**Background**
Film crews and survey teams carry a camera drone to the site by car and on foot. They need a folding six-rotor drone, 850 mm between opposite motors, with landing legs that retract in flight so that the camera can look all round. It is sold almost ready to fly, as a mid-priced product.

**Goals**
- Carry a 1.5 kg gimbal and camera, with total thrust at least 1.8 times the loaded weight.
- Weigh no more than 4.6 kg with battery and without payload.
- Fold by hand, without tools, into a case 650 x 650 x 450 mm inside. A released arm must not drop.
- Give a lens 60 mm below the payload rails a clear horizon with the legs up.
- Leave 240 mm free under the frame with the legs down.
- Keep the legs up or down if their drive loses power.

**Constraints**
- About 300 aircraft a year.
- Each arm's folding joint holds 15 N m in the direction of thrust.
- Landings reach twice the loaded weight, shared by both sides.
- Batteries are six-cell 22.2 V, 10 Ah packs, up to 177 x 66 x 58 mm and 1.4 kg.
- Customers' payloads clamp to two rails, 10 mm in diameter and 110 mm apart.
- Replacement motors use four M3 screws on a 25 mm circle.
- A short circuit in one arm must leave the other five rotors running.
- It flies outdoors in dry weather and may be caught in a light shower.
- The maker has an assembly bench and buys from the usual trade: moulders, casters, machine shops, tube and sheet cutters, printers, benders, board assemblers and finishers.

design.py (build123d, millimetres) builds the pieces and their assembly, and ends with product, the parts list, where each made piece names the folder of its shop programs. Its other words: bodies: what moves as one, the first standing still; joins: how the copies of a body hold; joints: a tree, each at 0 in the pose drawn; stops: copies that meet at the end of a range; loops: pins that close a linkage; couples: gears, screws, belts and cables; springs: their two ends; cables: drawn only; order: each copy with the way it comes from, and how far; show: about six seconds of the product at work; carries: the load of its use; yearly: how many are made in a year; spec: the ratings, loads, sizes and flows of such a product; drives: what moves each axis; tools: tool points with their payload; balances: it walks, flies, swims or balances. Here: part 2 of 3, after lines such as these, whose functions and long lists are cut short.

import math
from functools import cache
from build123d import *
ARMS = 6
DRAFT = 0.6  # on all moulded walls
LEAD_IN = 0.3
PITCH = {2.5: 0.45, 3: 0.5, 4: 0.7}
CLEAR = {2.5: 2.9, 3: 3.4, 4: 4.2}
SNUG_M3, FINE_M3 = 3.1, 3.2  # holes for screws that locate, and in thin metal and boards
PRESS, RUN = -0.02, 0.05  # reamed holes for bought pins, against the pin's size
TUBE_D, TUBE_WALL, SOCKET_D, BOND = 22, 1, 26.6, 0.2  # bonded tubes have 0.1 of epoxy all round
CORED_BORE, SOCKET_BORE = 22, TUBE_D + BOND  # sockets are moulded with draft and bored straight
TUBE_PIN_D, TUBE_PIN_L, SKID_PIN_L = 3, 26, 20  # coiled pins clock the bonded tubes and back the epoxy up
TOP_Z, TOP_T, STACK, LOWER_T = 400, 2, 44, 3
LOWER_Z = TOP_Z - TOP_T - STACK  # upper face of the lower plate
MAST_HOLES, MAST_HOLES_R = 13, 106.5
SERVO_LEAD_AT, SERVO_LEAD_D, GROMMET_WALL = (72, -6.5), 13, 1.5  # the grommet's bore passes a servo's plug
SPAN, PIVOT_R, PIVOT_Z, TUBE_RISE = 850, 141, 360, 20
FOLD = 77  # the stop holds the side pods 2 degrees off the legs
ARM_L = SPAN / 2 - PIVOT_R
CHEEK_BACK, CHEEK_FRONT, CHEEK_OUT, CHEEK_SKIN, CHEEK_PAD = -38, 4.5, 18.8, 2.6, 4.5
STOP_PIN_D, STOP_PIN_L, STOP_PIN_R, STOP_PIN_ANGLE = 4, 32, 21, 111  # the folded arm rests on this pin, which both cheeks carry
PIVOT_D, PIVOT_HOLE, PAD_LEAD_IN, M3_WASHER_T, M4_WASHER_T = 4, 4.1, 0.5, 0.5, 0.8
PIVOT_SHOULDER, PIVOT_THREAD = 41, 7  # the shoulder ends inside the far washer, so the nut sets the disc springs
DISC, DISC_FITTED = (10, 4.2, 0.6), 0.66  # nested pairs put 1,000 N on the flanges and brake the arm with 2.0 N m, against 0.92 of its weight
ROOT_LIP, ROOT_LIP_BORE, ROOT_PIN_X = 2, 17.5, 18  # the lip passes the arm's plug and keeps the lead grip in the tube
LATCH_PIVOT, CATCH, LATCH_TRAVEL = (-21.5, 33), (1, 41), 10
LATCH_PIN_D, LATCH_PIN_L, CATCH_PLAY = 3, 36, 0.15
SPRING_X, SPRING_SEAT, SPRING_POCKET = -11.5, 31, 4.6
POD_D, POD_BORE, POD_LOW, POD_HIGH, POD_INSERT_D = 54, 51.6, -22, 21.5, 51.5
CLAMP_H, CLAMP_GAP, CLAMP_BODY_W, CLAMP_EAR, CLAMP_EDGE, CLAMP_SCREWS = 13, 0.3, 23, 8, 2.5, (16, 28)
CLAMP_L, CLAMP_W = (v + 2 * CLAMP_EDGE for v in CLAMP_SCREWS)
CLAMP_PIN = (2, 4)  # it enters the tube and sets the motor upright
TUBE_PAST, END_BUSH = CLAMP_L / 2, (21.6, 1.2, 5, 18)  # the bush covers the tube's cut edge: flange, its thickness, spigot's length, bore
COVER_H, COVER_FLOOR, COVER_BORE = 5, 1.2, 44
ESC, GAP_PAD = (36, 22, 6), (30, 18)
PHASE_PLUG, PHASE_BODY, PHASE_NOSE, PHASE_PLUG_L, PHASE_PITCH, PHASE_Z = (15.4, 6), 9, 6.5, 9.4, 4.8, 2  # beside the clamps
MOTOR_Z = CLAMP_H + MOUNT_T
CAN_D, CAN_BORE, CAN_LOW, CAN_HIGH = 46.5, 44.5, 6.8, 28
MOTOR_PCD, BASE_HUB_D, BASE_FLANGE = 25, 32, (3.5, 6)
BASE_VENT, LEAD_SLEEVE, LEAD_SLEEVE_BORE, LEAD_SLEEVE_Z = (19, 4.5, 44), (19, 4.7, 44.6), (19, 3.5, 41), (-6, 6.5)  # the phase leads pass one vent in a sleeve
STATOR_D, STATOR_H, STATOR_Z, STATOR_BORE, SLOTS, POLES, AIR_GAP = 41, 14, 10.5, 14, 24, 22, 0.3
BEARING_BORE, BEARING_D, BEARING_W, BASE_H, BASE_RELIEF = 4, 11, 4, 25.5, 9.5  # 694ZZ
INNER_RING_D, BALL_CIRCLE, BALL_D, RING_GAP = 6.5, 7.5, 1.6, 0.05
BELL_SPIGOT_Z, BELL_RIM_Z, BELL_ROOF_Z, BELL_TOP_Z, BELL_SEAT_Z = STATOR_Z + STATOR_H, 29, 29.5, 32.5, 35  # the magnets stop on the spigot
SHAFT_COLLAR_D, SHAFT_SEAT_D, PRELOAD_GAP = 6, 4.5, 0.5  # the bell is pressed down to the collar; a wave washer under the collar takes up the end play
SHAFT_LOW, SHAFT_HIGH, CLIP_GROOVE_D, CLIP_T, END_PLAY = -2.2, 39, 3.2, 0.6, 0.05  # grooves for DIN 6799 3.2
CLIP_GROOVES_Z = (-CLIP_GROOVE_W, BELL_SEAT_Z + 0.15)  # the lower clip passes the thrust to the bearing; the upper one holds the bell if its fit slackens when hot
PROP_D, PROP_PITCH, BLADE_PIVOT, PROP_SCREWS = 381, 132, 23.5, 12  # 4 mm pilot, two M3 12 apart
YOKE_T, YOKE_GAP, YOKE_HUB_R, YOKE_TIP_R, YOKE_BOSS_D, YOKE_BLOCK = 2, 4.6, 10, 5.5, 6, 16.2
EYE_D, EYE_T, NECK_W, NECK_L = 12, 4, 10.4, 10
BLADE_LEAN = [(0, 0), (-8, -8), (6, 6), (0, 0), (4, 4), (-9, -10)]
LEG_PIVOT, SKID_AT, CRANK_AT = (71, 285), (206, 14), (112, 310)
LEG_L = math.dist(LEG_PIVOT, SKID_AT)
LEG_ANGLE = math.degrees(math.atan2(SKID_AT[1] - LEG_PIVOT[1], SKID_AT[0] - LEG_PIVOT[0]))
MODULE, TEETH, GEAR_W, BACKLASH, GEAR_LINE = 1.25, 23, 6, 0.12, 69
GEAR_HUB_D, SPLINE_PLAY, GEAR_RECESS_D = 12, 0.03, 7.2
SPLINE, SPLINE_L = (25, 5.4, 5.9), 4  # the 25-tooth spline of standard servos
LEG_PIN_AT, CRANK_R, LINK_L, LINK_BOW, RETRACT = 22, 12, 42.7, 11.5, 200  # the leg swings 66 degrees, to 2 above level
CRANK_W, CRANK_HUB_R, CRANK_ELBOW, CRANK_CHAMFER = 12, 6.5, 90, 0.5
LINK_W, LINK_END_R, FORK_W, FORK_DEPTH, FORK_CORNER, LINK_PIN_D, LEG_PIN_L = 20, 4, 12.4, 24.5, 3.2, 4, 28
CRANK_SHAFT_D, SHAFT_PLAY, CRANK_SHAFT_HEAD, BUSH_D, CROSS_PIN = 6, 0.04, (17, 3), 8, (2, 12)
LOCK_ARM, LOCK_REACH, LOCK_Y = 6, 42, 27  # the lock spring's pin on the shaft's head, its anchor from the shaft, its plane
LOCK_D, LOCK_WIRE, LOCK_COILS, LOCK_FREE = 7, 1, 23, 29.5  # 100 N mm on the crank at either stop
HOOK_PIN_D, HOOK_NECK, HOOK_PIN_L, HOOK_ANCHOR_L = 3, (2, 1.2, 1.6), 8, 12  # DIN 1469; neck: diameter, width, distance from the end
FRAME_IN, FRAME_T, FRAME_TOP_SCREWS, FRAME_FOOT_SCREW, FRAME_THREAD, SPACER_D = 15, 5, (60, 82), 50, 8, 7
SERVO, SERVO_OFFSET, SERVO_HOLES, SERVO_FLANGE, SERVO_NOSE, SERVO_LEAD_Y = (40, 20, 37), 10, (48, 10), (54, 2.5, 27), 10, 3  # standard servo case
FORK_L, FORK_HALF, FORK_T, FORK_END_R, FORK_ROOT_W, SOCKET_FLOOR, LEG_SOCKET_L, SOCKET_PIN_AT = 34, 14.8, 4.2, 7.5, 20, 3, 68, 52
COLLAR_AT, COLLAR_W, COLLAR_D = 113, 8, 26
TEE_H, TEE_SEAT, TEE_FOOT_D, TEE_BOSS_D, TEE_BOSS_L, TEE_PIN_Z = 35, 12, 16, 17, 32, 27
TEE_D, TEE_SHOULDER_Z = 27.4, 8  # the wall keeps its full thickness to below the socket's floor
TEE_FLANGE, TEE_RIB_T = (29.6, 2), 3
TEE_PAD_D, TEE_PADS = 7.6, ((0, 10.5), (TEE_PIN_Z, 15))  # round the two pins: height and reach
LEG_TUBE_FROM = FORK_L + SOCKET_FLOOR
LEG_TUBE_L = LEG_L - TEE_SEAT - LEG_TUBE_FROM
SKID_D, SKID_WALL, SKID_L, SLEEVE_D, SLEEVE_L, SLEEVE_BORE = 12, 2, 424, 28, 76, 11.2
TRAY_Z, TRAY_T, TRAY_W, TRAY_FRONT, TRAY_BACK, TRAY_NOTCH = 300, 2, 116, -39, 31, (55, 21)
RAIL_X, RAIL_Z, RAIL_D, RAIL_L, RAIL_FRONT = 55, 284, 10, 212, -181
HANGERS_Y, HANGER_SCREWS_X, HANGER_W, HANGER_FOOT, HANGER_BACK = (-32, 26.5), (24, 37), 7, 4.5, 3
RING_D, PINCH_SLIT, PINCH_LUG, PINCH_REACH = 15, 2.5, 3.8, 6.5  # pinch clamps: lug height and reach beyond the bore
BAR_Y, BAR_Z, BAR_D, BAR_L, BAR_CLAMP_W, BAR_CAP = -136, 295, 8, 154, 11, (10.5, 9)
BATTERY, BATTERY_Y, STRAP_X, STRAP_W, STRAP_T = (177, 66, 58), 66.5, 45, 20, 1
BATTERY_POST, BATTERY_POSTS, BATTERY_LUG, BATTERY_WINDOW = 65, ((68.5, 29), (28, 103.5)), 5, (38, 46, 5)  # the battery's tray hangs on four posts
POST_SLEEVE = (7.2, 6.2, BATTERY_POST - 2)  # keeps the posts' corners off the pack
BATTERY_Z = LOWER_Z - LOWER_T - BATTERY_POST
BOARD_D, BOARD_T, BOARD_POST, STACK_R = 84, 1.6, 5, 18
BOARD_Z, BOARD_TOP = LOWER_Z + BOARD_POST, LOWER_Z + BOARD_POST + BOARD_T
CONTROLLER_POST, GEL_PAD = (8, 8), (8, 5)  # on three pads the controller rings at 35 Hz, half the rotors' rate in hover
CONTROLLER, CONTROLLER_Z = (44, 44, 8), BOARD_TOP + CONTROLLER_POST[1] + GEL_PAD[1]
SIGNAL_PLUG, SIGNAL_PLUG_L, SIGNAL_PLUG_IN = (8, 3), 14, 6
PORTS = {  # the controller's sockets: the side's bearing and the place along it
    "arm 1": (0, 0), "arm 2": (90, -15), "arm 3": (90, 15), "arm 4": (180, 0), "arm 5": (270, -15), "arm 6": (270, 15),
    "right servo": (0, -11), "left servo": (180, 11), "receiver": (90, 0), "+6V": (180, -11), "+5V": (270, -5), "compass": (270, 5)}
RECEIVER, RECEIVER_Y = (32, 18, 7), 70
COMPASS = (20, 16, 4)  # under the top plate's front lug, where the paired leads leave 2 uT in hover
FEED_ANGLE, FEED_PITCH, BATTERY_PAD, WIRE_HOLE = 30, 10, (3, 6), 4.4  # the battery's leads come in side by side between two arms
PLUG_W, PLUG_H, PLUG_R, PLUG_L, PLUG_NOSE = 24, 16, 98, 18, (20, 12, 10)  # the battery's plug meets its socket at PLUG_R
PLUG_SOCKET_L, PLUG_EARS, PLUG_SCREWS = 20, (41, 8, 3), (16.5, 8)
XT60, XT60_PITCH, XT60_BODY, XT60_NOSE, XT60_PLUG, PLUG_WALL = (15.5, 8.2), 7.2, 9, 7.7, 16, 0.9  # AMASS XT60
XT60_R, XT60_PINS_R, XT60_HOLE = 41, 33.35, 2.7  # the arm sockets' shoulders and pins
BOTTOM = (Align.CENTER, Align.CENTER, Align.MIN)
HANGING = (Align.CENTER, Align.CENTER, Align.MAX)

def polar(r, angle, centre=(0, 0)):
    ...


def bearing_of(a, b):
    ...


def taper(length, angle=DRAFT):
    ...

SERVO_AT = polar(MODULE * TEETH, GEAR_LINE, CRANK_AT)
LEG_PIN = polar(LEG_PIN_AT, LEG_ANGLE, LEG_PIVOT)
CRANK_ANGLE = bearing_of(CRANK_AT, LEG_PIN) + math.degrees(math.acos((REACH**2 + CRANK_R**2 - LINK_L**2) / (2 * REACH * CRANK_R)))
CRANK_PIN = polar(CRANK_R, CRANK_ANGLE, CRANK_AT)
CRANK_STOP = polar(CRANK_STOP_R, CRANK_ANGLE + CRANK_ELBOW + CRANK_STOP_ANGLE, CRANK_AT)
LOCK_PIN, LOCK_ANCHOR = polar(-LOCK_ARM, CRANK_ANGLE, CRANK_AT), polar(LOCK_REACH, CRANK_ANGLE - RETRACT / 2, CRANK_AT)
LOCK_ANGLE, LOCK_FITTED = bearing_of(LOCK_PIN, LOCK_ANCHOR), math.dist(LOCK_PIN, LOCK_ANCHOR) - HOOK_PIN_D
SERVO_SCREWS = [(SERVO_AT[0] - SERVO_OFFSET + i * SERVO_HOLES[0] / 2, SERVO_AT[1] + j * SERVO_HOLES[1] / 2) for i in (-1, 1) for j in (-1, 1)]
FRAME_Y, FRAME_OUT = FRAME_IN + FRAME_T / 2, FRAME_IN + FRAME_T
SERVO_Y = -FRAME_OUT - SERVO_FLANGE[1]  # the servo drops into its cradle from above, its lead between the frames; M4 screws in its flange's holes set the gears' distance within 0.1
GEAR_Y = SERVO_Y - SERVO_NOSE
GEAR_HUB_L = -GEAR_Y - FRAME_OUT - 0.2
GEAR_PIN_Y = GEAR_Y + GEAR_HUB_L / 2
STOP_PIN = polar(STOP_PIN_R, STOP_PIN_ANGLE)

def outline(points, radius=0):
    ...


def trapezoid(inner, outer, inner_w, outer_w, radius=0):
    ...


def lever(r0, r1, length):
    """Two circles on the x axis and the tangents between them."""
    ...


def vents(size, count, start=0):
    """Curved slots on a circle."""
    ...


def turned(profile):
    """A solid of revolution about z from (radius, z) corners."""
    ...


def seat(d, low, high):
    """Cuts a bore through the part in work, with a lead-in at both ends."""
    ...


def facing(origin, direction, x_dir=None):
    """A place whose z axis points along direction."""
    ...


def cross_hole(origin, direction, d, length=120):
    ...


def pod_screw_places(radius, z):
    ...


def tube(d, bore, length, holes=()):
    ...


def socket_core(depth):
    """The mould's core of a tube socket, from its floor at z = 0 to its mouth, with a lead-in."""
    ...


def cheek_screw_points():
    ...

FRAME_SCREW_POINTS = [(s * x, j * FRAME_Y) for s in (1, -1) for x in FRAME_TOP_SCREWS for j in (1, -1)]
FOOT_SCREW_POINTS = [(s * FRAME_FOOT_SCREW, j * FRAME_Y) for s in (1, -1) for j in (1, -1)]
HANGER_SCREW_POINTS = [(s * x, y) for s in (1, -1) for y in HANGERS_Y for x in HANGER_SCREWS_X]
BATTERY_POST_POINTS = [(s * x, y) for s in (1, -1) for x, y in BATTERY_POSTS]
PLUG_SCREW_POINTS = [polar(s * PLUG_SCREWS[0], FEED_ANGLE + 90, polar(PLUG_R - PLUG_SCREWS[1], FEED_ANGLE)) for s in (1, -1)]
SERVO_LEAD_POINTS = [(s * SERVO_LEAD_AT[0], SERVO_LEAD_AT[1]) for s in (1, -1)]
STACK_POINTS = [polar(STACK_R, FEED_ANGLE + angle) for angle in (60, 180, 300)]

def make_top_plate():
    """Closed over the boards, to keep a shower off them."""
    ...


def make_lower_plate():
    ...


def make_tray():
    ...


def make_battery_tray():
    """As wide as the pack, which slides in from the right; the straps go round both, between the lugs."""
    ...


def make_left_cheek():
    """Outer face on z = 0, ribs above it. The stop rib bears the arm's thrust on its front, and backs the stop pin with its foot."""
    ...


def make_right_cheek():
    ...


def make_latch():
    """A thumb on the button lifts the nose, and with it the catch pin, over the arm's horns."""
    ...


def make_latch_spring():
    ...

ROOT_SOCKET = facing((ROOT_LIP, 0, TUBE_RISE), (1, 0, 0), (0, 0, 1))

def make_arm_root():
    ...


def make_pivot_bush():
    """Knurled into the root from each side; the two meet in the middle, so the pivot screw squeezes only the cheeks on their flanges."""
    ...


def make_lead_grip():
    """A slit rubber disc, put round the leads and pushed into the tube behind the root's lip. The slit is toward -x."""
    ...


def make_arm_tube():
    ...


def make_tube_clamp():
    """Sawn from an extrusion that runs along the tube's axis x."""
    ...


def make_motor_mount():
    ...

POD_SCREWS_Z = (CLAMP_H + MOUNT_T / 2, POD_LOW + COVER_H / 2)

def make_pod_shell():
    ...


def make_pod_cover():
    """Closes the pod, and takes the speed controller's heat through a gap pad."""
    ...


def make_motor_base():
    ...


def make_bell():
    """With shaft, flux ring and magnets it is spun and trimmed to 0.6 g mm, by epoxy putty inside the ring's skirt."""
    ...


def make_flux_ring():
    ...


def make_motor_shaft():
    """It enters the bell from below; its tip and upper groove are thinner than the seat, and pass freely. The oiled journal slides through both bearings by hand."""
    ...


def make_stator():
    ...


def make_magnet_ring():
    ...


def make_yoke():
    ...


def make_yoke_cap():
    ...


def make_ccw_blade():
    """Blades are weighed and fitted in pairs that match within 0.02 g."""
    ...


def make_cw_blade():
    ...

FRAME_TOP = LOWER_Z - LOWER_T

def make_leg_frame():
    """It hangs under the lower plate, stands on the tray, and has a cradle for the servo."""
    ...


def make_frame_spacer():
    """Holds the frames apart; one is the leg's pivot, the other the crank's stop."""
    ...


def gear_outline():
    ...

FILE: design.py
def spline_points(play=0):
    count, root, tip = SPLINE
    return [polar((root if k % 2 else tip) / 2 + play, k * 180 / count) for k in range(2 * count)]


def make_servo_gear():
    with BuildPart() as p:
        with BuildSketch():
            add(gear_outline())
            add(outline(spline_points(SPLINE_PLAY)), mode=Mode.SUBTRACT)
        extrude(amount=GEAR_W)
        with Locations((0, 0, SPLINE_L)):
            Cylinder(GEAR_RECESS_D / 2, GEAR_W, align=BOTTOM, mode=Mode.SUBTRACT)
    return p.part


def make_crank_gear():
    with BuildPart() as p:
        extrude(gear_outline(), GEAR_W)
        Cylinder(GEAR_HUB_D / 2, GEAR_HUB_L, align=HANGING)
        with Locations(Location((0, 0, -GEAR_HUB_L), (180, 0, 0))):
            CounterSinkHole(CRANK_SHAFT_D / 2, CRANK_SHAFT_D / 2 + LEAD_IN, counter_sink_angle=90)
        cross_hole((0, 0, -GEAR_HUB_L / 2), (0, 1, 0), CROSS_PIN[0])
    return p.part


CRANK_SHAFT_ENDS = (-FRAME_OUT - 0.1, -GEAR_Y + GEAR_W)


def make_crank_shaft():
    (back, front), r, (head_d, head_t) = CRANK_SHAFT_ENDS, (CRANK_SHAFT_D - SHAFT_PLAY) / 2, CRANK_SHAFT_HEAD
    with BuildPart() as p:
        add(turned([(0, back - head_t), (head_d / 2, back - head_t), (head_d / 2, back), (r, back), (r, front - 0.5), (r - 0.5, front), (0, front)]))
        for z in (0, -GEAR_PIN_Y):
            cross_hole((0, 0, z), (0, 1, 0), CROSS_PIN[0])
        with Locations((-LOCK_ARM, 0)):
            Hole(HOOK_PIN_D / 2)
    return p.part


def make_lock_spring():
    return tube(LOCK_D, LOCK_D - 2 * LOCK_WIRE, LOCK_FITTED)


def make_crank():
    """The arm along x carries the link; the tail beside it only meets the stop."""
    with BuildPart() as p:
        with BuildSketch() as s:
            with PolarLocations(0, 2, 0, 2 * CRANK_ELBOW):
                add(lever(CRANK_HUB_R, LINK_END_R, CRANK_R))
            fillet([v for v in s.vertices() if abs(bearing_of((0, 0), (v.X, v.Y)) - CRANK_ELBOW / 2) < 1], 2.6)
        extrude(amount=CRANK_W / 2, both=True)
        chamfer(p.faces().filter_by(Axis.Z).edges(), CRANK_CHAMFER)
        seat(CRANK_SHAFT_D, -CRANK_W / 2, CRANK_W / 2)
        with Locations((CRANK_R, 0)):
            seat(LINK_PIN_D + PRESS, -CRANK_W / 2, CRANK_W / 2)
        cross_hole((0, 0, 0), (0, 1, 0), CROSS_PIN[0])
    return p.part


def make_link():
    """Forked at the crank's end (x = 0), and bowed to clear the crank's shaft when the leg is up."""
    with BuildPart() as p:
        with BuildSketch():
            SlotArc(Edge.make_three_point_arc((0, 0), (LINK_L / 2, -LINK_BOW), (LINK_L, 0)), 2 * LINK_END_R)
        extrude(amount=LINK_W / 2, both=True)
        with BuildSketch(Plane.XZ):
            RectangleRounded(2 * FORK_DEPTH, FORK_W, FORK_CORNER)
        extrude(amount=LINK_BOW + 2 * LINK_END_R, both=True, mode=Mode.SUBTRACT)
        for x, fit in ((0, RUN), (LINK_L, PRESS)):
            with Locations((x, 0)):
                seat(LINK_PIN_D + fit, -LINK_W / 2, LINK_W / 2)
    return p.part


def leg_socket_moulding():
    """As it leaves the mould: x down the leg from its pivot, z along the pivot, parted at the foot of the fork."""
    foot, length = Plane.YZ.offset(FORK_L), LEG_SOCKET_L - FORK_L
    tip = FORK_L + FORK_END_R
    with BuildPart() as p:
        with BuildSketch(foot):
            Circle(SOCKET_D / 2)
        extrude(amount=length, taper=DRAFT)
        with BuildSketch(foot):
            Rectangle(FORK_ROOT_W, 2 * FORK_HALF)
        extrude(amount=SOCKET_FLOOR)
        with BuildSketch() as side_view:
            Circle(FORK_END_R)
            add(trapezoid(0, FORK_L, 2 * FORK_END_R, FORK_ROOT_W))
        blank = extrude(side_view.sketch, FORK_HALF + 1, both=True, mode=Mode.PRIVATE)
        for s in (1, -1):
            plan = outline([(FORK_L, s * FORK_HALF), (-FORK_END_R, s * (FORK_HALF - taper(tip))), (-FORK_END_R, s * (FORK_HALF - FORK_T + taper(tip))), (FORK_L, s * (FORK_HALF - FORK_T))])
            add(blank & extrude(Plane.XZ * plan, FORK_ROOT_W, both=True, mode=Mode.PRIVATE))
        with Locations(facing((LEG_TUBE_FROM, 0, 0), (1, 0, 0), (0, 1, 0))):
            add(socket_core(LEG_SOCKET_L - LEG_TUBE_FROM), mode=Mode.SUBTRACT)
    return p.part


LEG_SOCKET_HOLES = [(0, SPACER_D + RUN), (LEG_PIN_AT, LINK_PIN_D + RUN), (SOCKET_PIN_AT, TUBE_PIN_D)]


def make_leg_socket():
    with BuildPart() as p:
        add(leg_socket_moulding())
        with Locations(facing((LEG_TUBE_FROM, 0, 0), (1, 0, 0))):
            Cylinder(SOCKET_BORE / 2, LEG_SOCKET_L, align=BOTTOM, mode=Mode.SUBTRACT)
        for x, d in LEG_SOCKET_HOLES:
            cross_hole((x, 0, 0), (0, 0, 1), d)
    return p.part


LEG_TUBE_HOLES = [(SOCKET_PIN_AT - LEG_TUBE_FROM, (0, 1, 0), TUBE_PIN_D), (LEG_L - TEE_PIN_Z - LEG_TUBE_FROM, (1, 0, 0), TUBE_PIN_D)]


def make_leg_tube():
    return tube(TUBE_D, TUBE_D - 2 * TUBE_WALL, LEG_TUBE_L, LEG_TUBE_HOLES)


def pinch_ring(bore, outside):
    """The outline of a ring about the origin with its lugs toward +x, before pinch() cuts the bore and the slit."""
    with BuildSketch() as s:
        Circle(outside / 2)
        Rectangle(bore / 2 + PINCH_REACH + 1.5, PINCH_SLIT + 2 * PINCH_LUG, align=(Align.MIN, Align.CENTER))
        fillet([v for v in s.vertices() if abs(math.hypot(v.X, v.Y) - outside / 2) < 0.01 and abs(v.Y) > 1], 1.6)
    return s.sketch


def pinch_screw_x(bore):
    return bore / 2 + PINCH_REACH - 1.5


def pinch(bore, width):
    """Bores and slits the ring of the part in work; the screw passes the lug on -y and is tapped into the other."""
    x = pinch_screw_x(bore)
    seat(bore + RUN, -width / 2, width / 2)
    Box(bore / 2 + PINCH_REACH + 2, PINCH_SLIT, width, align=(Align.MIN, Align.CENTER, Align.CENTER), mode=Mode.SUBTRACT)
    cross_hole((x, -PINCH_LUG, 0), (0, 1, 0), CLEAR[2.5], 2 * PINCH_LUG)
    cross_hole((x, PINCH_LUG, 0), (0, 1, 0), 2.5, 2 * PINCH_LUG)


def make_leg_collar():
    with BuildPart() as p:
        extrude(pinch_ring(TUBE_D, COLLAR_D), COLLAR_W / 2, both=True)
        pinch(TUBE_D, COLLAR_W)
    return p.part


def tee_cores():
    """The three side cores of the tee: the leg's socket and the two halves of the skid's bore."""
    depth, r = TEE_H - TEE_SEAT, SKID_D / 2 - 0.05
    with BuildPart() as socket:
        with Locations(Location((0, 0, TEE_SEAT), (0, 0, 90))):
            add(socket_core(depth))
        add(turned([(0, TEE_SEAT), (9.5, TEE_SEAT), (7.5, SKID_D / 2 + 2.2), (0, SKID_D / 2 + 2.2)]))
    pin = turned([(0, 0), (r - taper(TEE_BOSS_L / 2), 0), (r, TEE_BOSS_L / 2 - 0.6), (r + 0.6, TEE_BOSS_L / 2), (0, TEE_BOSS_L / 2)])
    return socket.part, facing((0, 0, 0), (0, 1, 0)) * pin, facing((0, 0, 0), (0, -1, 0)) * pin


def tee_moulding():
    """As it leaves the mould: z up the leg, y along the skid, parted at x = 0."""
    r, rim, under = TEE_D / 2, TEE_FLANGE[0] / 2, TEE_H - TEE_FLANGE[1]
    with BuildPart() as p:
        add(turned([(0, 1), (TEE_FOOT_D / 2, 1), (r, TEE_SHOULDER_Z), (r, under - (rim - r)), (rim, under), (rim, TEE_H), (0, TEE_H)]))
        Cylinder(TEE_BOSS_D / 2, TEE_BOSS_L, rotation=(90, 0, 0))
        rib = outline([(-TEE_BOSS_L / 2, 0), (TEE_BOSS_L / 2, 0), (TEE_BOSS_L / 2, TEE_SEAT), (rim - 0.2, under), (0.2 - rim, under), (-TEE_BOSS_L / 2, TEE_SEAT)])
        extrude(Plane.YZ * rib, TEE_RIB_T / 2, both=True)
        for z, reach in TEE_PADS:
            with BuildSketch(Plane.YZ):
                with Locations((0, z)):
                    Circle(TEE_PAD_D / 2)
            extrude(amount=reach, both=True, taper=DRAFT)
        for core in tee_cores():
            add(core, mode=Mode.SUBTRACT)
    return p.part


def make_tee():
    with BuildPart() as p:
        add(tee_moulding())
        with Locations((0, 0, TEE_SEAT)):
            Cylinder(SOCKET_BORE / 2, TEE_H, align=BOTTOM, mode=Mode.SUBTRACT)
        cross_hole((0, 0, 0), (0, 1, 0), SKID_D + BOND)
        for z in (0, TEE_PIN_Z):
            cross_hole((0, 0, z), (1, 0, 0), TUBE_PIN_D)
    return p.part


SKID_HOLES = [(SKID_L / 2, (1, 0, 0), TUBE_PIN_D)]


def make_skid():
    return tube(SKID_D, SKID_D - 2 * SKID_WALL, SKID_L, SKID_HOLES)


def make_skid_sleeve():
    return tube(SLEEVE_D, SLEEVE_BORE, SLEEVE_L)


# ================================================================ payload rails
def make_rail():
    return tube(RAIL_D, RAIL_D - 2 * TUBE_WALL, RAIL_L)


HANGER_TOP = TRAY_Z - TRAY_T - RAIL_Z


def hanger_outline():
    """About the rail's axis, with x down and y toward the middle of the aircraft."""
    reach, under, ring = RAIL_X - HANGER_SCREWS_X[0] + 4, HANGER_FOOT - HANGER_TOP, RING_D / 2
    with BuildSketch() as s:
        add(pinch_ring(RAIL_D, RING_D))
        add(outline([(0, -HANGER_BACK), (0, ring), (under, ring), (under, reach), (-HANGER_TOP, reach), (-HANGER_TOP, -HANGER_BACK)]))
        fillet([v for v in s.vertices() if under - 0.01 < v.X < -1 and v.Y < ring + 0.01], 2.1)
    return s.sketch


def make_rail_hanger():
    with BuildPart() as p:
        extrude(hanger_outline(), HANGER_W / 2, both=True)
        pinch(RAIL_D, HANGER_W)
        for x in HANGER_SCREWS_X:
            cross_hole((HANGER_FOOT / 2 - HANGER_TOP, RAIL_X - x, 0), (1, 0, 0), 2.5, HANGER_FOOT + 1)
    return p.part


BAR_RISE = BAR_Z - RAIL_Z


def bar_clamp_outline():
    """About the rail's axis, with x down."""
    with BuildSketch() as s:
        add(pinch_ring(RAIL_D, RING_D))
        Rectangle(BAR_RISE + BAR_D / 2 + 2, RING_D, align=(Align.MAX, Align.CENTER))
    return s.sketch


def make_bar_clamp():
    """Pinches a rail and carries the gimbal's cross bar above it, which is bonded in."""
    with BuildPart() as p:
        extrude(bar_clamp_outline(), BAR_CLAMP_W / 2, both=True)
        pinch(RAIL_D, BAR_CLAMP_W)
        cross_hole((-BAR_RISE, 0, 0), (0, 1, 0), BAR_D + BOND)
    return p.part


def make_cross_bar():
    return tube(BAR_D, BAR_D - 2 * TUBE_WALL, BAR_L)


def make_power_board():
    with BuildPart() as p:
        Cylinder(BOARD_D / 2, BOARD_T, align=BOTTOM)
        with Locations(*STACK_POINTS):
            Hole(FINE_M3 / 2)
        with PolarLocations(BATTERY_PAD[0], 1, FEED_ANGLE), GridLocations(0, 2 * BATTERY_PAD[1], 1, 2):
            Hole(WIRE_HOLE / 2)
        with PolarLocations(XT60_PINS_R, ARMS), GridLocations(0, XT60_PITCH, 1, 2):
            Hole(XT60_HOLE / 2)
    return p.part


# ================================================================ bought parts
def screw(d, length, head, key=0, socket_z=0):
    """Head above z = 0, given as (radius, z) corners from the shank outward."""
    with BuildPart() as p:
        add(turned([(0, -length), (d / 2 - 0.3, -length), (d / 2, 0.3 - length), *head, (0, head[-1][1])]))
        if key:
            with BuildSketch(Plane.XY.offset(socket_z)):
                RegularPolygon(key / 2, 6, major_radius=False)
            extrude(amount=d, mode=Mode.SUBTRACT)
    return p.part


@cache
def button_screw(d, length):
    head_d, head_h, key = {2.5: (4.7, 1.4, 1.5), 3: (5.7, 1.65, 2), 4: (7.6, 2.2, 2.5)}[d]
    return screw(d, length, [(d / 2, 0), (head_d / 2, 0), (head_d / 2, 0.15 * head_h), (0.43 * head_d, 0.55 * head_h), (0.27 * head_d, head_h)], key, 0.3 * head_h)


@cache
def cap_screw(d, length):
    head_d, key = {2.5: (4.5, 2), 3: (5.5, 2.5)}[d]
    return screw(d, length, [(d / 2, 0), (head_d / 2, 0), (head_d / 2, 0.9 * d), (head_d / 2 - 0.1 * d, d)], key, 0.45 * d)


def countersunk_screw(length):
    return screw(3, length, [(1.5, -1.86), (3.36, 0)], 2, -1.2)


def shoulder_screw():
    with BuildPart() as p:
        add(screw(3, PIVOT_SHOULDER + PIVOT_THREAD, [(1.5, 0), (3.5, 0), (3.5, 2.7), (3.2, 3)], 2.5, 1))
        Cylinder(PIVOT_D / 2, PIVOT_SHOULDER, align=HANGING)
    return p.part


def tapping_screw(length):
    with BuildPart() as p:
        add(turned([(0, -length), (0.3, -length), (1.45, 2.3 - length), (1.45, 0), (2.75, 0), (2.75, 1.4), (1.8, 2.4), (0, 2.4)]))
        with Locations((0, 0, 2.4)), PolarLocations(0, 2, 0, 180):
            Box(2.8, 0.7, 2.4, mode=Mode.SUBTRACT)
    return p.part


@cache
def lock_nut():
    with BuildPart() as p:
        with BuildSketch():
            RegularPolygon(5.5 / 2, 6, major_radius=False)
        extrude(amount=2.4)
        Cylinder(2.5, 4, align=BOTTOM)
        Hole(3 / 2)
    return p.part


@cache
def dowel(d, length):
    c = d / 10
    return turned([(0, 0), (d / 2 - c, 0), (d / 2, c), (d / 2, length - c), (d / 2 - c, length), (0, length)])


def coiled_pin(d, length):
    """As it sits in its hole; free, it is 0.15 to 0.35 larger than d."""
    return dowel(d + 0.04, length)


def hook_pin(length):
    """From its free end at z = 0, with the neck for a spring's hook."""
    r, (neck_d, neck_w, neck_z) = HOOK_PIN_D / 2 + 0.02, HOOK_NECK
    low, high = neck_z - neck_w / 2, neck_z + neck_w / 2
    return turned([(0, 0), (r, 0), (r, low), (neck_d / 2, low), (neck_d / 2, high), (r, high), (r, length - LEAD_IN), (r - LEAD_IN, length), (0, length)])


def disc_spring():
    """As it is pressed, with its small end on z = 0."""
    d, bore, t = DISC
    return turned([(bore / 2, 0), (d / 2, DISC_FITTED - t), (d / 2, DISC_FITTED), (bore / 2, t)])


def hex_post():
    with BuildPart() as p:
        with BuildSketch():
            RegularPolygon(5.5 / 2, 6, major_radius=False)
            Circle(3 / 2, mode=Mode.SUBTRACT)
        extrude(amount=BATTERY_POST)
    return p.part


def grommet():
    """For the hole in the lower plate."""
    r, wall = SERVO_LEAD_D / 2, GROMMET_WALL
    return turned([(r - wall, -wall), (r + wall, -wall), (r + wall, 0), (r, 0), (r, LOWER_T), (r + wall, LOWER_T), (r + wall, LOWER_T + wall), (r - wall, LOWER_T + wall)])


def end_bush():
    """Its flange stands on the tube's end at z = 0."""
    (d, t, length, bore), r = END_BUSH, TUBE_D / 2 - TUBE_WALL - PRESS
    return turned([(bore / 2, -length), (r - LEAD_IN, -length), (r, LEAD_IN - length), (r, 0), (d / 2, 0), (d / 2, t), (bore / 2 + t, t), (bore / 2, 0)])


def inner_ring(gap=0):
    """With the row of balls, which holds it along the axis in the outer ring's groove."""
    with BuildPart() as p:
        Cylinder(INNER_RING_D / 2 + gap, BEARING_W, align=BOTTOM)
        with Locations((0, 0, BEARING_W / 2)):
            Torus(BALL_CIRCLE / 2, BALL_D / 2 + gap)
        Hole(BEARING_BORE / 2)
    return p.part


def outer_ring():
    """With its two shields."""
    with BuildPart() as p:
        add(tube(BEARING_D, INNER_RING_D, BEARING_W))
        add(inner_ring(gap=RING_GAP), mode=Mode.SUBTRACT)
    return p.part


def e_clip():
    with BuildPart() as p:
        with BuildSketch():
            Circle(3.5)
            Circle(CLIP_GROOVE_D / 2, mode=Mode.SUBTRACT)
            add(trapezoid(0, 4, 2.7, 3.4), mode=Mode.SUBTRACT)
        extrude(amount=CLIP_T)
    return p.part


def block(size, radius, holes=()):
    with BuildPart() as p:
        with BuildSketch():
            RectangleRounded(size[0], size[1], radius)
        extrude(amount=size[2])
        if holes:
            with Locations(*holes):
                Hole(FINE_M3 / 2)
    return p.part


def servo_case():
    """About its output shaft, with z = 0 on the flange's face toward the shaft."""
    (length, width, height), (flange_l, flange_t, below) = SERVO, SERVO_FLANGE
    with BuildPart() as p:
        with Locations((-SERVO_OFFSET, 0, -flange_t - below)):
            add(block(SERVO, 1))
        with Locations((-SERVO_OFFSET, 0, -flange_t)):
            add(block((flange_l, width - 1, flange_t), 1))
            with GridLocations(*SERVO_HOLES, 2, 2):
                Hole(CLEAR[4] / 2)
        Cylinder(6.5, SERVO_NOSE - 0.5, align=BOTTOM)
        with Locations((0, 0, SERVO_NOSE - 6)):
            Cylinder(4.05, 6, align=BOTTOM, mode=Mode.SUBTRACT)
    return p.part


def servo_output():
    with BuildPart() as p:
        Cylinder(4, 5.9, align=HANGING)
        extrude(outline(spline_points()), SPLINE_L)
        with Locations((0, 0, SPLINE_L)):
            Hole(3 / 2, 7)
    return p.part


def keyed_section(size, inset=0):
    """Two bevelled corners key a plug to its socket."""
    w, h = (v / 2 - inset for v in size)
    return outline([(-w, -h), (w - h / 2, -h), (w, -h / 2), (w, h / 2), (w - h / 2, h), (-w, h)])


def keyed_socket(size, body, nose):
    with BuildPart() as p:
        extrude(keyed_section(size), -body)
        extrude(keyed_section(size, PLUG_WALL), nose)
    return p.part


def keyed_plug(size, length, nose=0):
    with BuildPart() as p:
        extrude(keyed_section(size), length)
        if nose:
            extrude(keyed_section(size, PLUG_WALL - PRESS / 2), nose, mode=Mode.SUBTRACT)
    return p.part


def port(name):
    """On the flight controller: the floor of a socket, with z outward."""
    angle, along = PORTS[name]
    return Rot(0, 0, angle) * facing((CONTROLLER[0] / 2 - SIGNAL_PLUG_IN, along, CONTROLLER[2] / 2), (1, 0, 0), (0, 1, 0))


def flight_controller():
    with BuildPart() as p:
        add(block(CONTROLLER, 2))
        with Locations(*map(port, PORTS)):
            add(keyed_plug([v + PRESS for v in SIGNAL_PLUG], SIGNAL_PLUG_L), mode=Mode.SUBTRACT)
    return p.part


def lead_sleeve():
    with BuildPart() as p:
        with BuildSketch():
            add(vents(LEAD_SLEEVE, 1, 90))
            add(vents(LEAD_SLEEVE_BORE, 1, 90), mode=Mode.SUBTRACT)
        extrude(amount=LEAD_SLEEVE_Z[1] - LEAD_SLEEVE_Z[0])
    return p.part


def battery_socket():
    """It stands on z = 0 with two ears, and has its shoulder on y = 0."""
    with BuildPart() as p:
        with Locations((0, PLUG_SOCKET_L / 2)):
            add(block((PLUG_W, PLUG_SOCKET_L, PLUG_H), 1))
        with Locations((0, PLUG_SCREWS[1])):
            add(block(PLUG_EARS, 2, [(s * PLUG_SCREWS[0], 0) for s in (1, -1)]))
        with BuildSketch(Plane.XZ):
            with Locations((0, PLUG_H / 2)):
                RectangleRounded(*PLUG_NOSE[:2], 3)
        extrude(amount=PLUG_NOSE[2])
    return p.part


def battery_plug():
    with BuildPart() as p:
        with BuildSketch(Plane.XZ):
            RectangleRounded(PLUG_W, PLUG_H - 1, 3)
        extrude(amount=PLUG_L)
        with BuildSketch(Plane.XZ):
            RectangleRounded(PLUG_NOSE[0] + PRESS, PLUG_NOSE[1] + PRESS, 3)
        extrude(amount=PLUG_NOSE[2], mode=Mode.SUBTRACT)
    return p.part


def battery():
    with BuildPart() as p:
        Box(*BATTERY, align=BOTTOM)
        fillet(p.edges().filter_by(Axis.X), 3)
    return p.part


def strap():
    with BuildPart() as p:
        with BuildSketch(Plane.YZ):
            with Locations((0, (BATTERY[2] - TRAY_T) / 2)):
                RectangleRounded(BATTERY[1] + 2 * STRAP_T, BATTERY[2] + TRAY_T + 2 * STRAP_T, 1.5)
                RectangleRounded(BATTERY[1], BATTERY[2] + TRAY_T, 0.5, mode=Mode.SUBTRACT)
        extrude(amount=STRAP_W / 2, both=True)
    return p.part


def bar_cap():
    d, length = BAR_CAP
    return turned([(0, 1.5), (d / 2 - 1, 1.5), (d / 2, 0.5), (d / 2, 1.5 - length), (BAR_D / 2 - 0.3, 1.5 - length), (BAR_D / 2 - 0.3, 0), (0, 0)])


# ================================================================ places
EACH, SIDES = range(ARMS), (1, -1)
FRONT_ARMS = (4, 5)
STATION = [Rot(0, 0, k * 360 / ARMS) * Pos(PIVOT_R, 0, PIVOT_Z) for k in EACH]
ARM = [s * Rot(0, FOLD, 0) for s in STATION]
POD = [a * Pos(ARM_L, 0, TUBE_RISE) for a in ARM]
MOTOR = [p * Pos(0, 0, MOTOR_Z) for p in POD]
YOKE = [m * Pos(0, 0, BELL_SEAT_Z) * Rot(0, 0, 90) for m in MOTOR]
BLADE_ANGLE = [(90 - a, -90 - b) for a, b in BLADE_LEAN]
BLADE = [[YOKE[k] * Rot(0, 0, 180 * j) * Pos(BLADE_PIVOT, 0, YOKE_T + EYE_T / 2) * Rot(0, 0, BLADE_ANGLE[k][j]) for j in (0, 1)] for k in EACH]
UPRIGHT, FLIP = Location(Plane.XZ), Rot(180, 0, 0)
X, Y, Z = Vector(1, 0, 0), Vector(0, 1, 0), Vector(0, 0, 1)
CAP_Z = YOKE_T + YOKE_GAP
PIVOT_HEAD_Y = CHEEK_OUT + M4_WASHER_T + 2 * (DISC[2] + DISC_FITTED)


def side(s, point, y=0, angle=0):
    """A place on the right (s = 1) or left retract: x along the angle, z toward the front."""
    dx, dz = polar(1, angle)
    return facing((s * point[0], y, point[1]), -Y, (s * dx, 0, dz))


def mirrored(s, point, angle):
    """The same for a flat piece that is turned over on the left."""
    return side(s, point, 0, angle) * (Pos() if s > 0 else FLIP)


LEG = [side(s, LEG_PIVOT, 0, LEG_ANGLE) for s in SIDES]
TEE = [leg * facing((LEG_L, 0, 0), -X, Y * s) for leg, s in zip(LEG, SIDES)]
COLLAR = [leg * facing((COLLAR_AT, 0, 0), X * s, Y * s) for leg, s in zip(LEG, SIDES)]
HANGER = [facing((s * RAIL_X, y, RAIL_Z), Y * s, -Z) for s in SIDES for y in HANGERS_Y]
ARM_SOCKET = [Rot(0, 0, k * 360 / ARMS) * facing((XT60_R, 0, BOARD_TOP + XT60[1] / 2), X, Y) for k in EACH]
PHASE_Y = (CLAMP_W + PHASE_PLUG[1]) / 2
PHASE_SOCKET = [pod * Pos(0, PHASE_Y, PHASE_Z) * FLIP for pod in POD]
ESC_Z = -CLAMP_H - ESC[2]
FEED = Rot(0, 0, FEED_ANGLE + 90) * Pos(0, -PLUG_R, LOWER_Z)
SIGNAL_PORT = {name: Pos(0, 0, CONTROLLER_Z) * port(name) for name in PORTS}
HOOK_END_Y = LOCK_Y + HOOK_NECK[2]
BAR_CLAMP = [facing((s * RAIL_X, BAR_Y, RAIL_Z), Y * s, -Z) for s in SIDES]
CRANK = [side(s, CRANK_AT, 0, CRANK_ANGLE) for s in SIDES]
SERVO_GEAR = [side(s, SERVO_AT, GEAR_Y, 2 * GEAR_LINE - CRANK_ANGLE) for s in SIDES]  # a tooth of one gear stands in a gap of the other


def pinch_screw(bore):
    return facing((pinch_screw_x(bore), -PINCH_SLIT / 2 - PINCH_LUG, 0), -Y)


def through(centre, direction, length):
    """The place of a pin that lies evenly about centre."""
    return facing(Vector(centre) - direction * length / 2, direction)


def every(frames, *local):
    return [frame * place for frame in frames for place in local]


def flat(points, z, turn=Pos()):
    return [Pos(*tuple(point)[:2], z) * turn for point in points]


places = {
    "Lower plate": [Pos(0, 0, FRAME_TOP)],
    "Top plate": [Pos(0, 0, TOP_Z - TOP_T)],
    "Left cheek": every(STATION, Pos(0, CHEEK_OUT, 0) * UPRIGHT),
    "Right cheek": every(STATION, Pos(0, -CHEEK_OUT, 0) * UPRIGHT),
    "Top screw": flat(cheek_screw_points(), TOP_Z),
    "Lower screw": flat(cheek_screw_points(), FRAME_TOP, FLIP),
    "Latch": every(STATION, UPRIGHT),

    "Latch axle": every(STATION, UPRIGHT * Pos(*LATCH_PIVOT, -LATCH_PIN_L / 2)),
    "Catch pin": every(STATION, UPRIGHT * Pos(*CATCH, -LATCH_PIN_L / 2)),
    "Latch spring": every(STATION, Pos(SPRING_X, 0, SPRING_SEAT)),
    "Stop pin": every(STATION, through((STOP_PIN[0], 0, STOP_PIN[1]), Y, STOP_PIN_L)),
    "Pivot washer": every(STATION, facing(Y * CHEEK_OUT, Y), facing(Y * -CHEEK_OUT, -Y)),
    "Disc spring": every(STATION, *(facing(Y * (CHEEK_OUT + M4_WASHER_T + z), Y) for z in (0, DISC[2])), *(facing(Y * (PIVOT_HEAD_Y - z), -Y) for z in (DISC[2], 0))),
    "Pivot screw": every(STATION, facing(Y * PIVOT_HEAD_Y, Y)),
    "Nut washer": every(STATION, facing(Y * (-CHEEK_OUT - M4_WASHER_T), -Y)),
    "Pivot nut": every(STATION, facing(Y * (-CHEEK_OUT - M4_WASHER_T - M3_WASHER_T), -Y)),
    "Pivot bush": every(ARM, facing((0, 0, 0), Y), facing((0, 0, 0), -Y)),
    "Arm root": ARM,
    "Arm tube": every(ARM, ROOT_SOCKET),
    "Lead grip": every(ARM, ROOT_SOCKET),
    "End bush": every(POD, facing(X * TUBE_PAST, X)),
    "Root pin": every(ARM, through((ROOT_PIN_X, 0, TUBE_RISE), Y, TUBE_PIN_L)),
    "Pod shell": [POD[k] for k in EACH if k not in FRONT_ARMS],
    "Front pod shell": [POD[k] for k in FRONT_ARMS],
    "Tube clamp": every(POD, Pos(), FLIP),
    "Clamp pin": every(POD, Pos(0, 0, -CLAMP_H)),
    "Clamp screw": every(POD, *flat([(i * CLAMP_SCREWS[0] / 2, j * CLAMP_SCREWS[1] / 2) for i in SIDES for j in SIDES], -CLAMP_EAR, FLIP)),
    "Motor mount": every(POD, Pos(0, 0, CLAMP_H)),
    "Motor screw": every(POD, *flat([polar(MOTOR_PCD / 2, 90 * i) for i in range(4)], CLAMP_H + 0.04, FLIP)),
    "Pod cover": every(POD, Pos(0, 0, POD_LOW)),
    "Speed controller": every(POD, Pos(0, 0, ESC_Z)),
    "Gap pad": every(POD, Pos(0, 0, POD_LOW + COVER_FLOOR)),
    "Phase socket": PHASE_SOCKET,
    "Phase plug": PHASE_SOCKET,
    "Shell screw": every(POD, *(place for z in POD_SCREWS_Z for place in pod_screw_places(POD_D / 2, z))),
    "Motor base": MOTOR,
    "Lead sleeve": every(MOTOR, Pos(0, 0, LEAD_SLEEVE_Z[0])),
    "Stator": every(MOTOR, Pos(0, 0, STATOR_Z)),
    "Bearing outer ring": every(MOTOR, Pos(), Pos(0, 0, BASE_H - BEARING_W)),
    "Bearing inner ring": every(MOTOR, Pos(), Pos(0, 0, BASE_H - BEARING_W)),
    "Motor shaft": MOTOR,
    "Shaft clip": every(MOTOR, *(Pos(0, 0, z + END_PLAY / 2) for z in CLIP_GROOVES_Z)),
    "Preload washer": every(MOTOR, Pos(0, 0, BASE_H)),
    "Bell": every(MOTOR, Rot(0, 0, 90)),
    "Flux ring": every(MOTOR, Pos(0, 0, CAN_LOW)),
    "Magnet ring": every(MOTOR, Pos(0, 0, STATOR_Z)),
    "Yoke": YOKE,
    "Yoke cap": every(YOKE, Pos(0, 0, CAP_Z)),
    "Hub screw": every(YOKE, *flat([(s * PROP_SCREWS / 2, 0) for s in SIDES], CAP_Z + YOKE_T)),
    "Blade screw": every(YOKE, *flat([(s * BLADE_PIVOT, 0) for s in SIDES], CAP_Z + YOKE_T)),
    "Wave washer": every(YOKE, *flat([(s * BLADE_PIVOT, 0) for s in SIDES], YOKE_T + EYE_T)),
    "CCW blade": [place for k in EACH[0::2] for place in BLADE[k]],
    "CW blade": [place for k in EACH[1::2] for place in BLADE[k]],
    "Leg frame": [facing((s * LEG_PIVOT[0], j * FRAME_Y, LEG_PIVOT[1]), Y * -s, X * s) for s in SIDES for j in (-1, 1)],
    "Frame screw": flat(FRAME_SCREW_POINTS, LOWER_Z),
    "Foot screw": flat(FOOT_SCREW_POINTS, TRAY_Z - TRAY_T, FLIP),
    "Frame spacer": [side(s, point, FRAME_IN) for s in SIDES for point in (LEG_PIVOT, CRANK_STOP)],
    "Spacer screw": [facing((s * x, j * FRAME_OUT, z), Y * j) for s in SIDES for j in (-1, 1) for x, z in (LEG_PIVOT, CRANK_STOP)],
    "Bush": [side(s, CRANK_AT, y) for s in SIDES for y in (-FRAME_IN, FRAME_OUT)],
    "Servo": [side(s, SERVO_AT, SERVO_Y) for s in SIDES],
    "Servo screw": [side(s, at, SERVO_Y) for s in SIDES for at in SERVO_SCREWS],
    "Servo output": SERVO_GEAR,
    "Servo gear": SERVO_GEAR,
    "Gear washer": every(SERVO_GEAR, Pos(0, 0, SPLINE_L)),
    "Gear screw": every(SERVO_GEAR, Pos(0, 0, SPLINE_L + M3_WASHER_T)),
    "Crank gear": every(CRANK, Pos(0, 0, -GEAR_Y)),
    "Crank shaft": CRANK,
    "Hook pin": [facing((s * LOCK_PIN[0], HOOK_END_Y, LOCK_PIN[1]), -Y) for s in SIDES],
    "Hook anchor": [facing((s * LOCK_ANCHOR[0], HOOK_END_Y, LOCK_ANCHOR[1]), -Y) for s in SIDES],
    "Lock spring": [side(s, LOCK_PIN, LOCK_Y, LOCK_ANGLE) * facing(X * HOOK_PIN_D / 2, X) for s in SIDES],
    "Crank": [mirrored(s, CRANK_AT, CRANK_ANGLE) for s in SIDES],
    "Cross pin": every(CRANK, *(through((0, 0, z), Y, CROSS_PIN[1]) for z in (0, -GEAR_PIN_Y))),
    "Link": [mirrored(s, CRANK_PIN, bearing_of(CRANK_PIN, LEG_PIN)) for s in SIDES],
    "Crank pin": [side(s, CRANK_PIN, LINK_W / 2) for s in SIDES],
    "Leg pin": [side(s, LEG_PIN, LEG_PIN_L / 2) for s in SIDES],
    "Leg socket": LEG,
    "Leg tube": every(LEG, facing((LEG_TUBE_FROM, 0, 0), X, Y)),
    "Socket pin": [place for leg, tee in zip(LEG, TEE) for place in (leg * through((SOCKET_PIN_AT, 0, 0), Z, TUBE_PIN_L), tee * through((0, 0, TEE_PIN_Z), X, TUBE_PIN_L))],
    "Leg collar": COLLAR,
    "Collar screw": every(COLLAR, pinch_screw(TUBE_D)),
    "Tee": TEE,
    "Skid": every(TEE, facing(Y * (-SKID_L / 2), Y, X)),
    "Skid pin": every(TEE, through((0, 0, 0), X, SKID_PIN_L)),
    "Skid sleeve": [facing((s * SKID_AT[0], j * (SKID_L / 2 - SLEEVE_L + 1), SKID_AT[1]), Y * j) for s in SIDES for j in (-1, 1)],
    "Tray": [Pos(0, 0, TRAY_Z - TRAY_T)],
    "Rail hanger": HANGER,
    "Hanger screw": flat(HANGER_SCREW_POINTS, TRAY_Z),
    "Rail": [facing((s * RAIL_X, RAIL_FRONT, RAIL_Z), Y) for s in SIDES],
    "Bar clamp": BAR_CLAMP,
    "Pinch screw": every(HANGER + BAR_CLAMP, pinch_screw(RAIL_D)),
    "Cross bar": [facing((-BAR_L / 2, BAR_Y, BAR_Z), X)],
    "Bar cap": [facing((s * BAR_L / 2, BAR_Y, BAR_Z), X * s) for s in SIDES],
    "Power board": [Pos(0, 0, BOARD_Z)],
    "Arm socket": ARM_SOCKET,
    "Arm plug": ARM_SOCKET,
    "Board post": flat(STACK_POINTS, LOWER_Z),
    "Controller post": flat(STACK_POINTS, BOARD_TOP),
    "Stack screw": flat(STACK_POINTS, FRAME_TOP, FLIP),
    "Gel pad": flat(STACK_POINTS, BOARD_TOP + CONTROLLER_POST[1]),
    "Flight controller": [Pos(0, 0, CONTROLLER_Z)],
    "Signal plug": list(SIGNAL_PORT.values()),
    "Receiver": [Pos(0, RECEIVER_Y, LOWER_Z)],
    "Compass": [Pos(0, -MAST_HOLES_R, TOP_Z - TOP_T - COMPASS[2])],
    "Servo grommet": flat(SERVO_LEAD_POINTS, FRAME_TOP),
    "Battery socket": [FEED],
    "Socket screw": flat(PLUG_SCREW_POINTS, FRAME_TOP, FLIP),
    "Socket nut": flat(PLUG_SCREW_POINTS, LOWER_Z + PLUG_EARS[2]),
    "Battery plug": [FEED * Pos(0, 0, PLUG_H / 2)],
    "Battery post": flat(BATTERY_POST_POINTS, BATTERY_Z),
    "Post sleeve": flat(BATTERY_POST_POINTS, BATTERY_Z + 1),
    "Post screw": flat(BATTERY_POST_POINTS, LOWER_Z) + flat(BATTERY_POST_POINTS, BATTERY_Z - TRAY_T, FLIP),
    "Battery tray": [Pos(0, 0, BATTERY_Z - TRAY_T)],
    "Battery": [Pos(0, BATTERY_Y, BATTERY_Z)],
    "Strap": [Pos(s * STRAP_X, BATTERY_Y, BATTERY_Z) for s in SIDES],
}


def placed(name, piece):
    return [place * piece for place in places[name]]


if __name__ == "__main__":
    pod_shell, plate_screw = make_pod_shell(), tapping_screw(9.5)
    steel_washer = tube(7, 3.2, M3_WASHER_T)
    assembly = Compound(children=[
        *placed("Lower plate", make_lower_plate()),  # Lower plate
        *placed("Top plate", make_top_plate()),  # Top plate
        *placed("Left cheek", make_left_cheek()),  # Left cheek
        *placed("Right cheek", make_right_cheek()),  # Right cheek
        *placed("Top screw", plate_screw),  # Top screw
        *placed("Lower screw", plate_screw),  # Lower screw
        *placed("Latch", make_latch()),  # Latch
        *placed("Latch axle", dowel(LATCH_PIN_D, LATCH_PIN_L)),  # Latch axle
        *placed("Catch pin", dowel(LATCH_PIN_D, LATCH_PIN_L)),  # Catch pin
        *placed("Latch spring", make_latch_spring()),  # Latch spring
        *placed("Stop pin", dowel(STOP_PIN_D, STOP_PIN_L)),  # Stop pin
        *placed("Pivot screw", shoulder_screw()),  # Pivot screw
        *placed("Disc spring", disc_spring()),  # Disc spring
        *placed("Nut washer", steel_washer),  # Nut washer
        *placed("Pivot nut", lock_nut()),  # Pivot nut
        *placed("Pivot washer", tube(9, 4.3, M4_WASHER_T)),  # Pivot washer
        *placed("Pivot bush", make_pivot_bush()),  # Pivot bush
        *placed("Arm root", make_arm_root()),  # Arm root
        *placed("Arm tube", make_arm_tube()),  # Arm tube
        *placed("Lead grip", make_lead_grip()),  # Lead grip
        *placed("End bush", end_bush()),  # End bush
        *placed("Root pin", coiled_pin(TUBE_PIN_D, TUBE_PIN_L)),  # Root pin
        *placed("Pod shell", pod_shell),  # Pod shell
        *placed("Front pod shell", pod_shell),  # Front pod shell
        *placed("Tube clamp", make_tube_clamp()),  # Tube clamp
        *placed("Clamp pin", coiled_pin(*CLAMP_PIN)),  # Clamp pin
        *placed("Clamp screw", cap_screw(2.5, 25)),  # Clamp screw
        *placed("Motor mount", make_motor_mount()),  # Motor mount
        *placed("Motor screw", countersunk_screw(10)),  # Motor screw
        *placed("Pod cover", make_pod_cover()),  # Pod cover
        *placed("Speed controller", block(ESC, 2)),  # Speed controller
        *placed("Gap pad", block((*GAP_PAD, ESC_Z - POD_LOW - COVER_FLOOR), 1)),  # Gap pad
        *placed("Phase socket", keyed_socket(PHASE_PLUG, PHASE_BODY, PHASE_NOSE)),  # Phase socket
        *placed("Phase plug", keyed_plug(PHASE_PLUG, PHASE_PLUG_L, PHASE_NOSE)),  # Phase plug
        *placed("Shell screw", button_screw(2.5, 5)),  # Shell screw
        *placed("Motor base", make_motor_base()),  # Motor base
        *placed("Lead sleeve", lead_sleeve()),  # Lead sleeve
        *placed("Stator", make_stator()),  # Stator
        *placed("Bearing outer ring", outer_ring()),  # Bearing outer ring
        *placed("Bearing inner ring", inner_ring()),  # Bearing inner ring
        *placed("Motor shaft", make_motor_shaft()),  # Motor shaft
        *placed("Shaft clip", e_clip()),  # Shaft clip
        *placed("Preload washer", tube(SHAFT_COLLAR_D, BEARING_BORE + 0.1, PRELOAD_GAP)),  # Preload washer
        *placed("Bell", make_bell()),  # Bell
        *placed("Flux ring", make_flux_ring()),  # Flux ring
        *placed("Magnet ring", make_magnet_ring()),  # Magnet ring
        *placed("Yoke", make_yoke()),  # Yoke
        *placed("Yoke cap", make_yoke_cap()),  # Yoke cap
        *placed("Hub screw", button_screw(3, 14)),  # Hub screw
        *placed("Blade screw", button_screw(3, 8)),  # Blade screw
        *placed("Wave washer", tube(10, YOKE_BOSS_D + 0.3, YOKE_GAP - EYE_T)),  # Wave washer
        *placed("CCW blade", make_ccw_blade()),  # CCW blade
        *placed("CW blade", make_cw_blade()),  # CW blade
        *placed("Leg frame", make_leg_frame()),  # Leg frame
        *placed("Frame screw", button_screw(2.5, 10)),  # Frame screw
        *placed("Foot screw", button_screw(2.5, 8)),  # Foot screw
        *placed("Frame spacer", make_frame_spacer()),  # Frame spacer
        *placed("Spacer screw", button_screw(4, 12)),  # Spacer screw
        *placed("Bush", tube(BUSH_D, CRANK_SHAFT_D, FRAME_T)),  # Bush
        *placed("Servo", servo_case()),  # Servo
        *placed("Servo screw", button_screw(4, 8)),  # Servo screw
        *placed("Servo output", servo_output()),  # Servo output
        *placed("Servo gear", make_servo_gear()),  # Servo gear
        *placed("Gear washer", steel_washer),  # Gear washer
        *placed("Gear screw", button_screw(3, 6)),  # Gear screw
        *placed("Crank gear", make_crank_gear()),  # Crank gear
        *placed("Crank shaft", make_crank_shaft()),  # Crank shaft
        *placed("Hook pin", hook_pin(HOOK_PIN_L)),  # Hook pin
        *placed("Hook anchor", hook_pin(HOOK_ANCHOR_L)),  # Hook anchor
        *placed("Lock spring", make_lock_spring()),  # Lock spring
        *placed("Crank", make_crank()),  # Crank
        *placed("Cross pin", coiled_pin(*CROSS_PIN)),  # Cross pin
        *placed("Link", make_link()),  # Link
        *placed("Crank pin", dowel(LINK_PIN_D, LINK_W)),  # Crank pin
        *placed("Leg pin", dowel(LINK_PIN_D, LEG_PIN_L)),  # Leg pin
        *placed("Leg socket", make_leg_socket()),  # Leg socket
        *placed("Leg tube", make_leg_tube()),  # Leg tube
        *placed("Socket pin", coiled_pin(TUBE_PIN_D, TUBE_PIN_L)),  # Socket pin
        *placed("Leg collar", make_leg_collar()),  # Leg collar
        *placed("Collar screw", cap_screw(2.5, 10)),  # Collar screw
        *placed("Tee", make_tee()),  # Tee
        *placed("Skid", make_skid()),  # Skid
        *placed("Skid pin", coiled_pin(TUBE_PIN_D, SKID_PIN_L)),  # Skid pin
        *placed("Skid sleeve", make_skid_sleeve()),  # Skid sleeve
        *placed("Tray", make_tray()),  # Tray
        *placed("Rail hanger", make_rail_hanger()),  # Rail hanger
        *placed("Hanger screw", button_screw(2.5, 6)),  # Hanger screw
        *placed("Rail", make_rail()),  # Rail
        *placed("Bar clamp", make_bar_clamp()),  # Bar clamp
        *placed("Pinch screw", cap_screw(2.5, 10)),  # Pinch screw
        *placed("Cross bar", make_cross_bar()),  # Cross bar
        *placed("Bar cap", bar_cap()),  # Bar cap
        *placed("Power board", make_power_board()),  # Power board
        *placed("Arm socket", keyed_socket(XT60, XT60_BODY, XT60_NOSE)),  # Arm socket
        *placed("Arm plug", keyed_plug(XT60, XT60_PLUG, XT60_NOSE)),  # Arm plug
        *placed("Board post", tube(6, 3.2, BOARD_POST)),  # Board post
        *placed("Controller post", tube(CONTROLLER_POST[0], 3, CONTROLLER_POST[1])),  # Controller post
        *placed("Stack screw", button_screw(3, 16)),  # Stack screw
        *placed("Gel pad", Cylinder(GEL_PAD[0] / 2, GEL_PAD[1], align=BOTTOM)),  # Gel pad
        *placed("Flight controller", flight_controller()),  # Flight controller
        *placed("Signal plug", keyed_plug(SIGNAL_PLUG, SIGNAL_PLUG_L)),  # Signal plug
        *placed("Receiver", block(RECEIVER, 1.5)),  # Receiver
        *placed("Compass", block(COMPASS, 1.5)),  # Compass
        *placed("Servo grommet", grommet()),  # Servo grommet
        *placed("Battery socket", battery_socket()),  # Battery socket
        *placed("Socket screw", button_screw(3, 12)),  # Socket screw
        *placed("Socket nut", lock_nut()),  # Socket nut
        *placed("Battery plug", battery_plug()),  # Battery plug
        *placed("Battery post", hex_post()),  # Battery post
        *placed("Post sleeve", tube(*POST_SLEEVE)),  # Post sleeve
        *placed("Post screw", button_screw(3, 8)),  # Post screw
        *placed("Battery tray", make_battery_tray()),  # Battery tray
        *placed("Battery", battery()),  # Battery
        *placed("Strap", strap()),  # Strap
    ])


# ================================================================ the product
def copies(*names):
    return [f"{name}-{i + 1}" for name in names for i in range(len(places[name]))]


def share(count, k, *names):
    """The copies of these pieces that belong to unit k of so many."""
    return [copy for name in names for per in [len(places[name]) // count] for copy in copies(name)[k * per:(k + 1) * per]]


def on_arm(k, *names):
    return share(ARMS, k, *names)


def on_side(i, *names):
    return share(2, i, *names)


def shell(k):
    return f"Front pod shell-{FRONT_ARMS.index(k) + 1}" if k in FRONT_ARMS else f"Pod shell-{k + 1}"


def blades(k):
    return share(ARMS // 2, k // 2, "CW blade" if k % 2 else "CCW blade")


def point(frame, *local):
    return [round(v, 3) for v in (frame * Pos(*local)).position]


def way(frame, *local):
    return [round(v, 5) for v in (frame * Pos(*local)).position - frame.position]


def put(items, direction=None, travel=30):
    step = {"put": [items] if isinstance(items, str) else items}
    return step | {"from": list(direction), "travel": travel} if direction else step


def made(folder, material, finish, **more):
    return {"folder": folder, "material": material, "finish": finish, **more}


def bought(name, finish="blackened steel", **more):
    return {"bought": name, "finish": finish, **more}


def tapped_through(length):
    return [{"male": False, "d": 3, "pitch": PITCH[3], "from": [0, 0, 0], "to": [0, 0, length]}]


CARBON = "phenolic laminate"
NYLON, ALLOY, HARD_ALLOY = "PA6-GF30", "aluminium 6061-T6", "aluminium 7075-T6"
BLACK, ORANGE, CARBON_BLACK, PLATE_SHEEN = "#26262a anodised aluminium", "#e06a12 anodised aluminium", "#2a2a2e plastic", "#8f8868 plastic"
BEARING, SERVO_NAME = "ball bearing 694ZZ 4x11x4", "splash-proof standard servo, 270 degrees, metal gears, 6 V 1.5 A, 1.6 N m"
MOTOR_NAME = "frameless outrunner motor 4114, 380 rpm/V, 22.2 V 500 W"

pieces = {
    "Top plate": made("top_plate", CARBON, PLATE_SHEEN),
    "Lower plate": made("lower_plate", CARBON, PLATE_SHEEN),
    "Tray": made("tray", CARBON, PLATE_SHEEN),
    "Battery tray": made("battery_tray", CARBON, PLATE_SHEEN),
    "Left cheek": made("left_cheek", NYLON, CARBON_BLACK),
    "Right cheek": made("right_cheek", NYLON, CARBON_BLACK),
    "Latch": made("latch", HARD_ALLOY, ORANGE),
    "Latch spring": made("latch_spring", "stainless steel 304", "stainless steel"),
    "Arm root": made("arm_root", NYLON, CARBON_BLACK),
    "Pivot bush": made("pivot_bush", HARD_ALLOY, BLACK),
    "Arm tube": made("arm_tube", CARBON, CARBON_BLACK),
    "Lead grip": made("lead_grip", "rubber EPDM", "black rubber"),
    "Pod shell": made("pod_shell", ALLOY, BLACK),
    "Front pod shell": made("pod_shell", ALLOY, ORANGE),
    "Tube clamp": made("tube_clamp", ALLOY, BLACK),
    "Motor mount": made("motor_mount", ALLOY, BLACK),
    "Pod cover": made("pod_cover", ALLOY, BLACK),
    "Motor base": made("motor_base", ALLOY, "aluminium"),
    "Bell": made("bell", ALLOY, "aluminium"),
    "Flux ring": made("flux_ring", "mild steel S235", "#26262a paint"),
    "Motor shaft": made("motor_shaft", "hardened shaft steel", "steel"),
    "Yoke": made("yoke", HARD_ALLOY, ORANGE),
    "Yoke cap": made("yoke_cap", HARD_ALLOY, ORANGE),
    "CCW blade": made("ccw_blade", NYLON, CARBON_BLACK),
    "CW blade": made("cw_blade", NYLON, CARBON_BLACK),
    "Leg frame": made("leg_frame", ALLOY, BLACK),
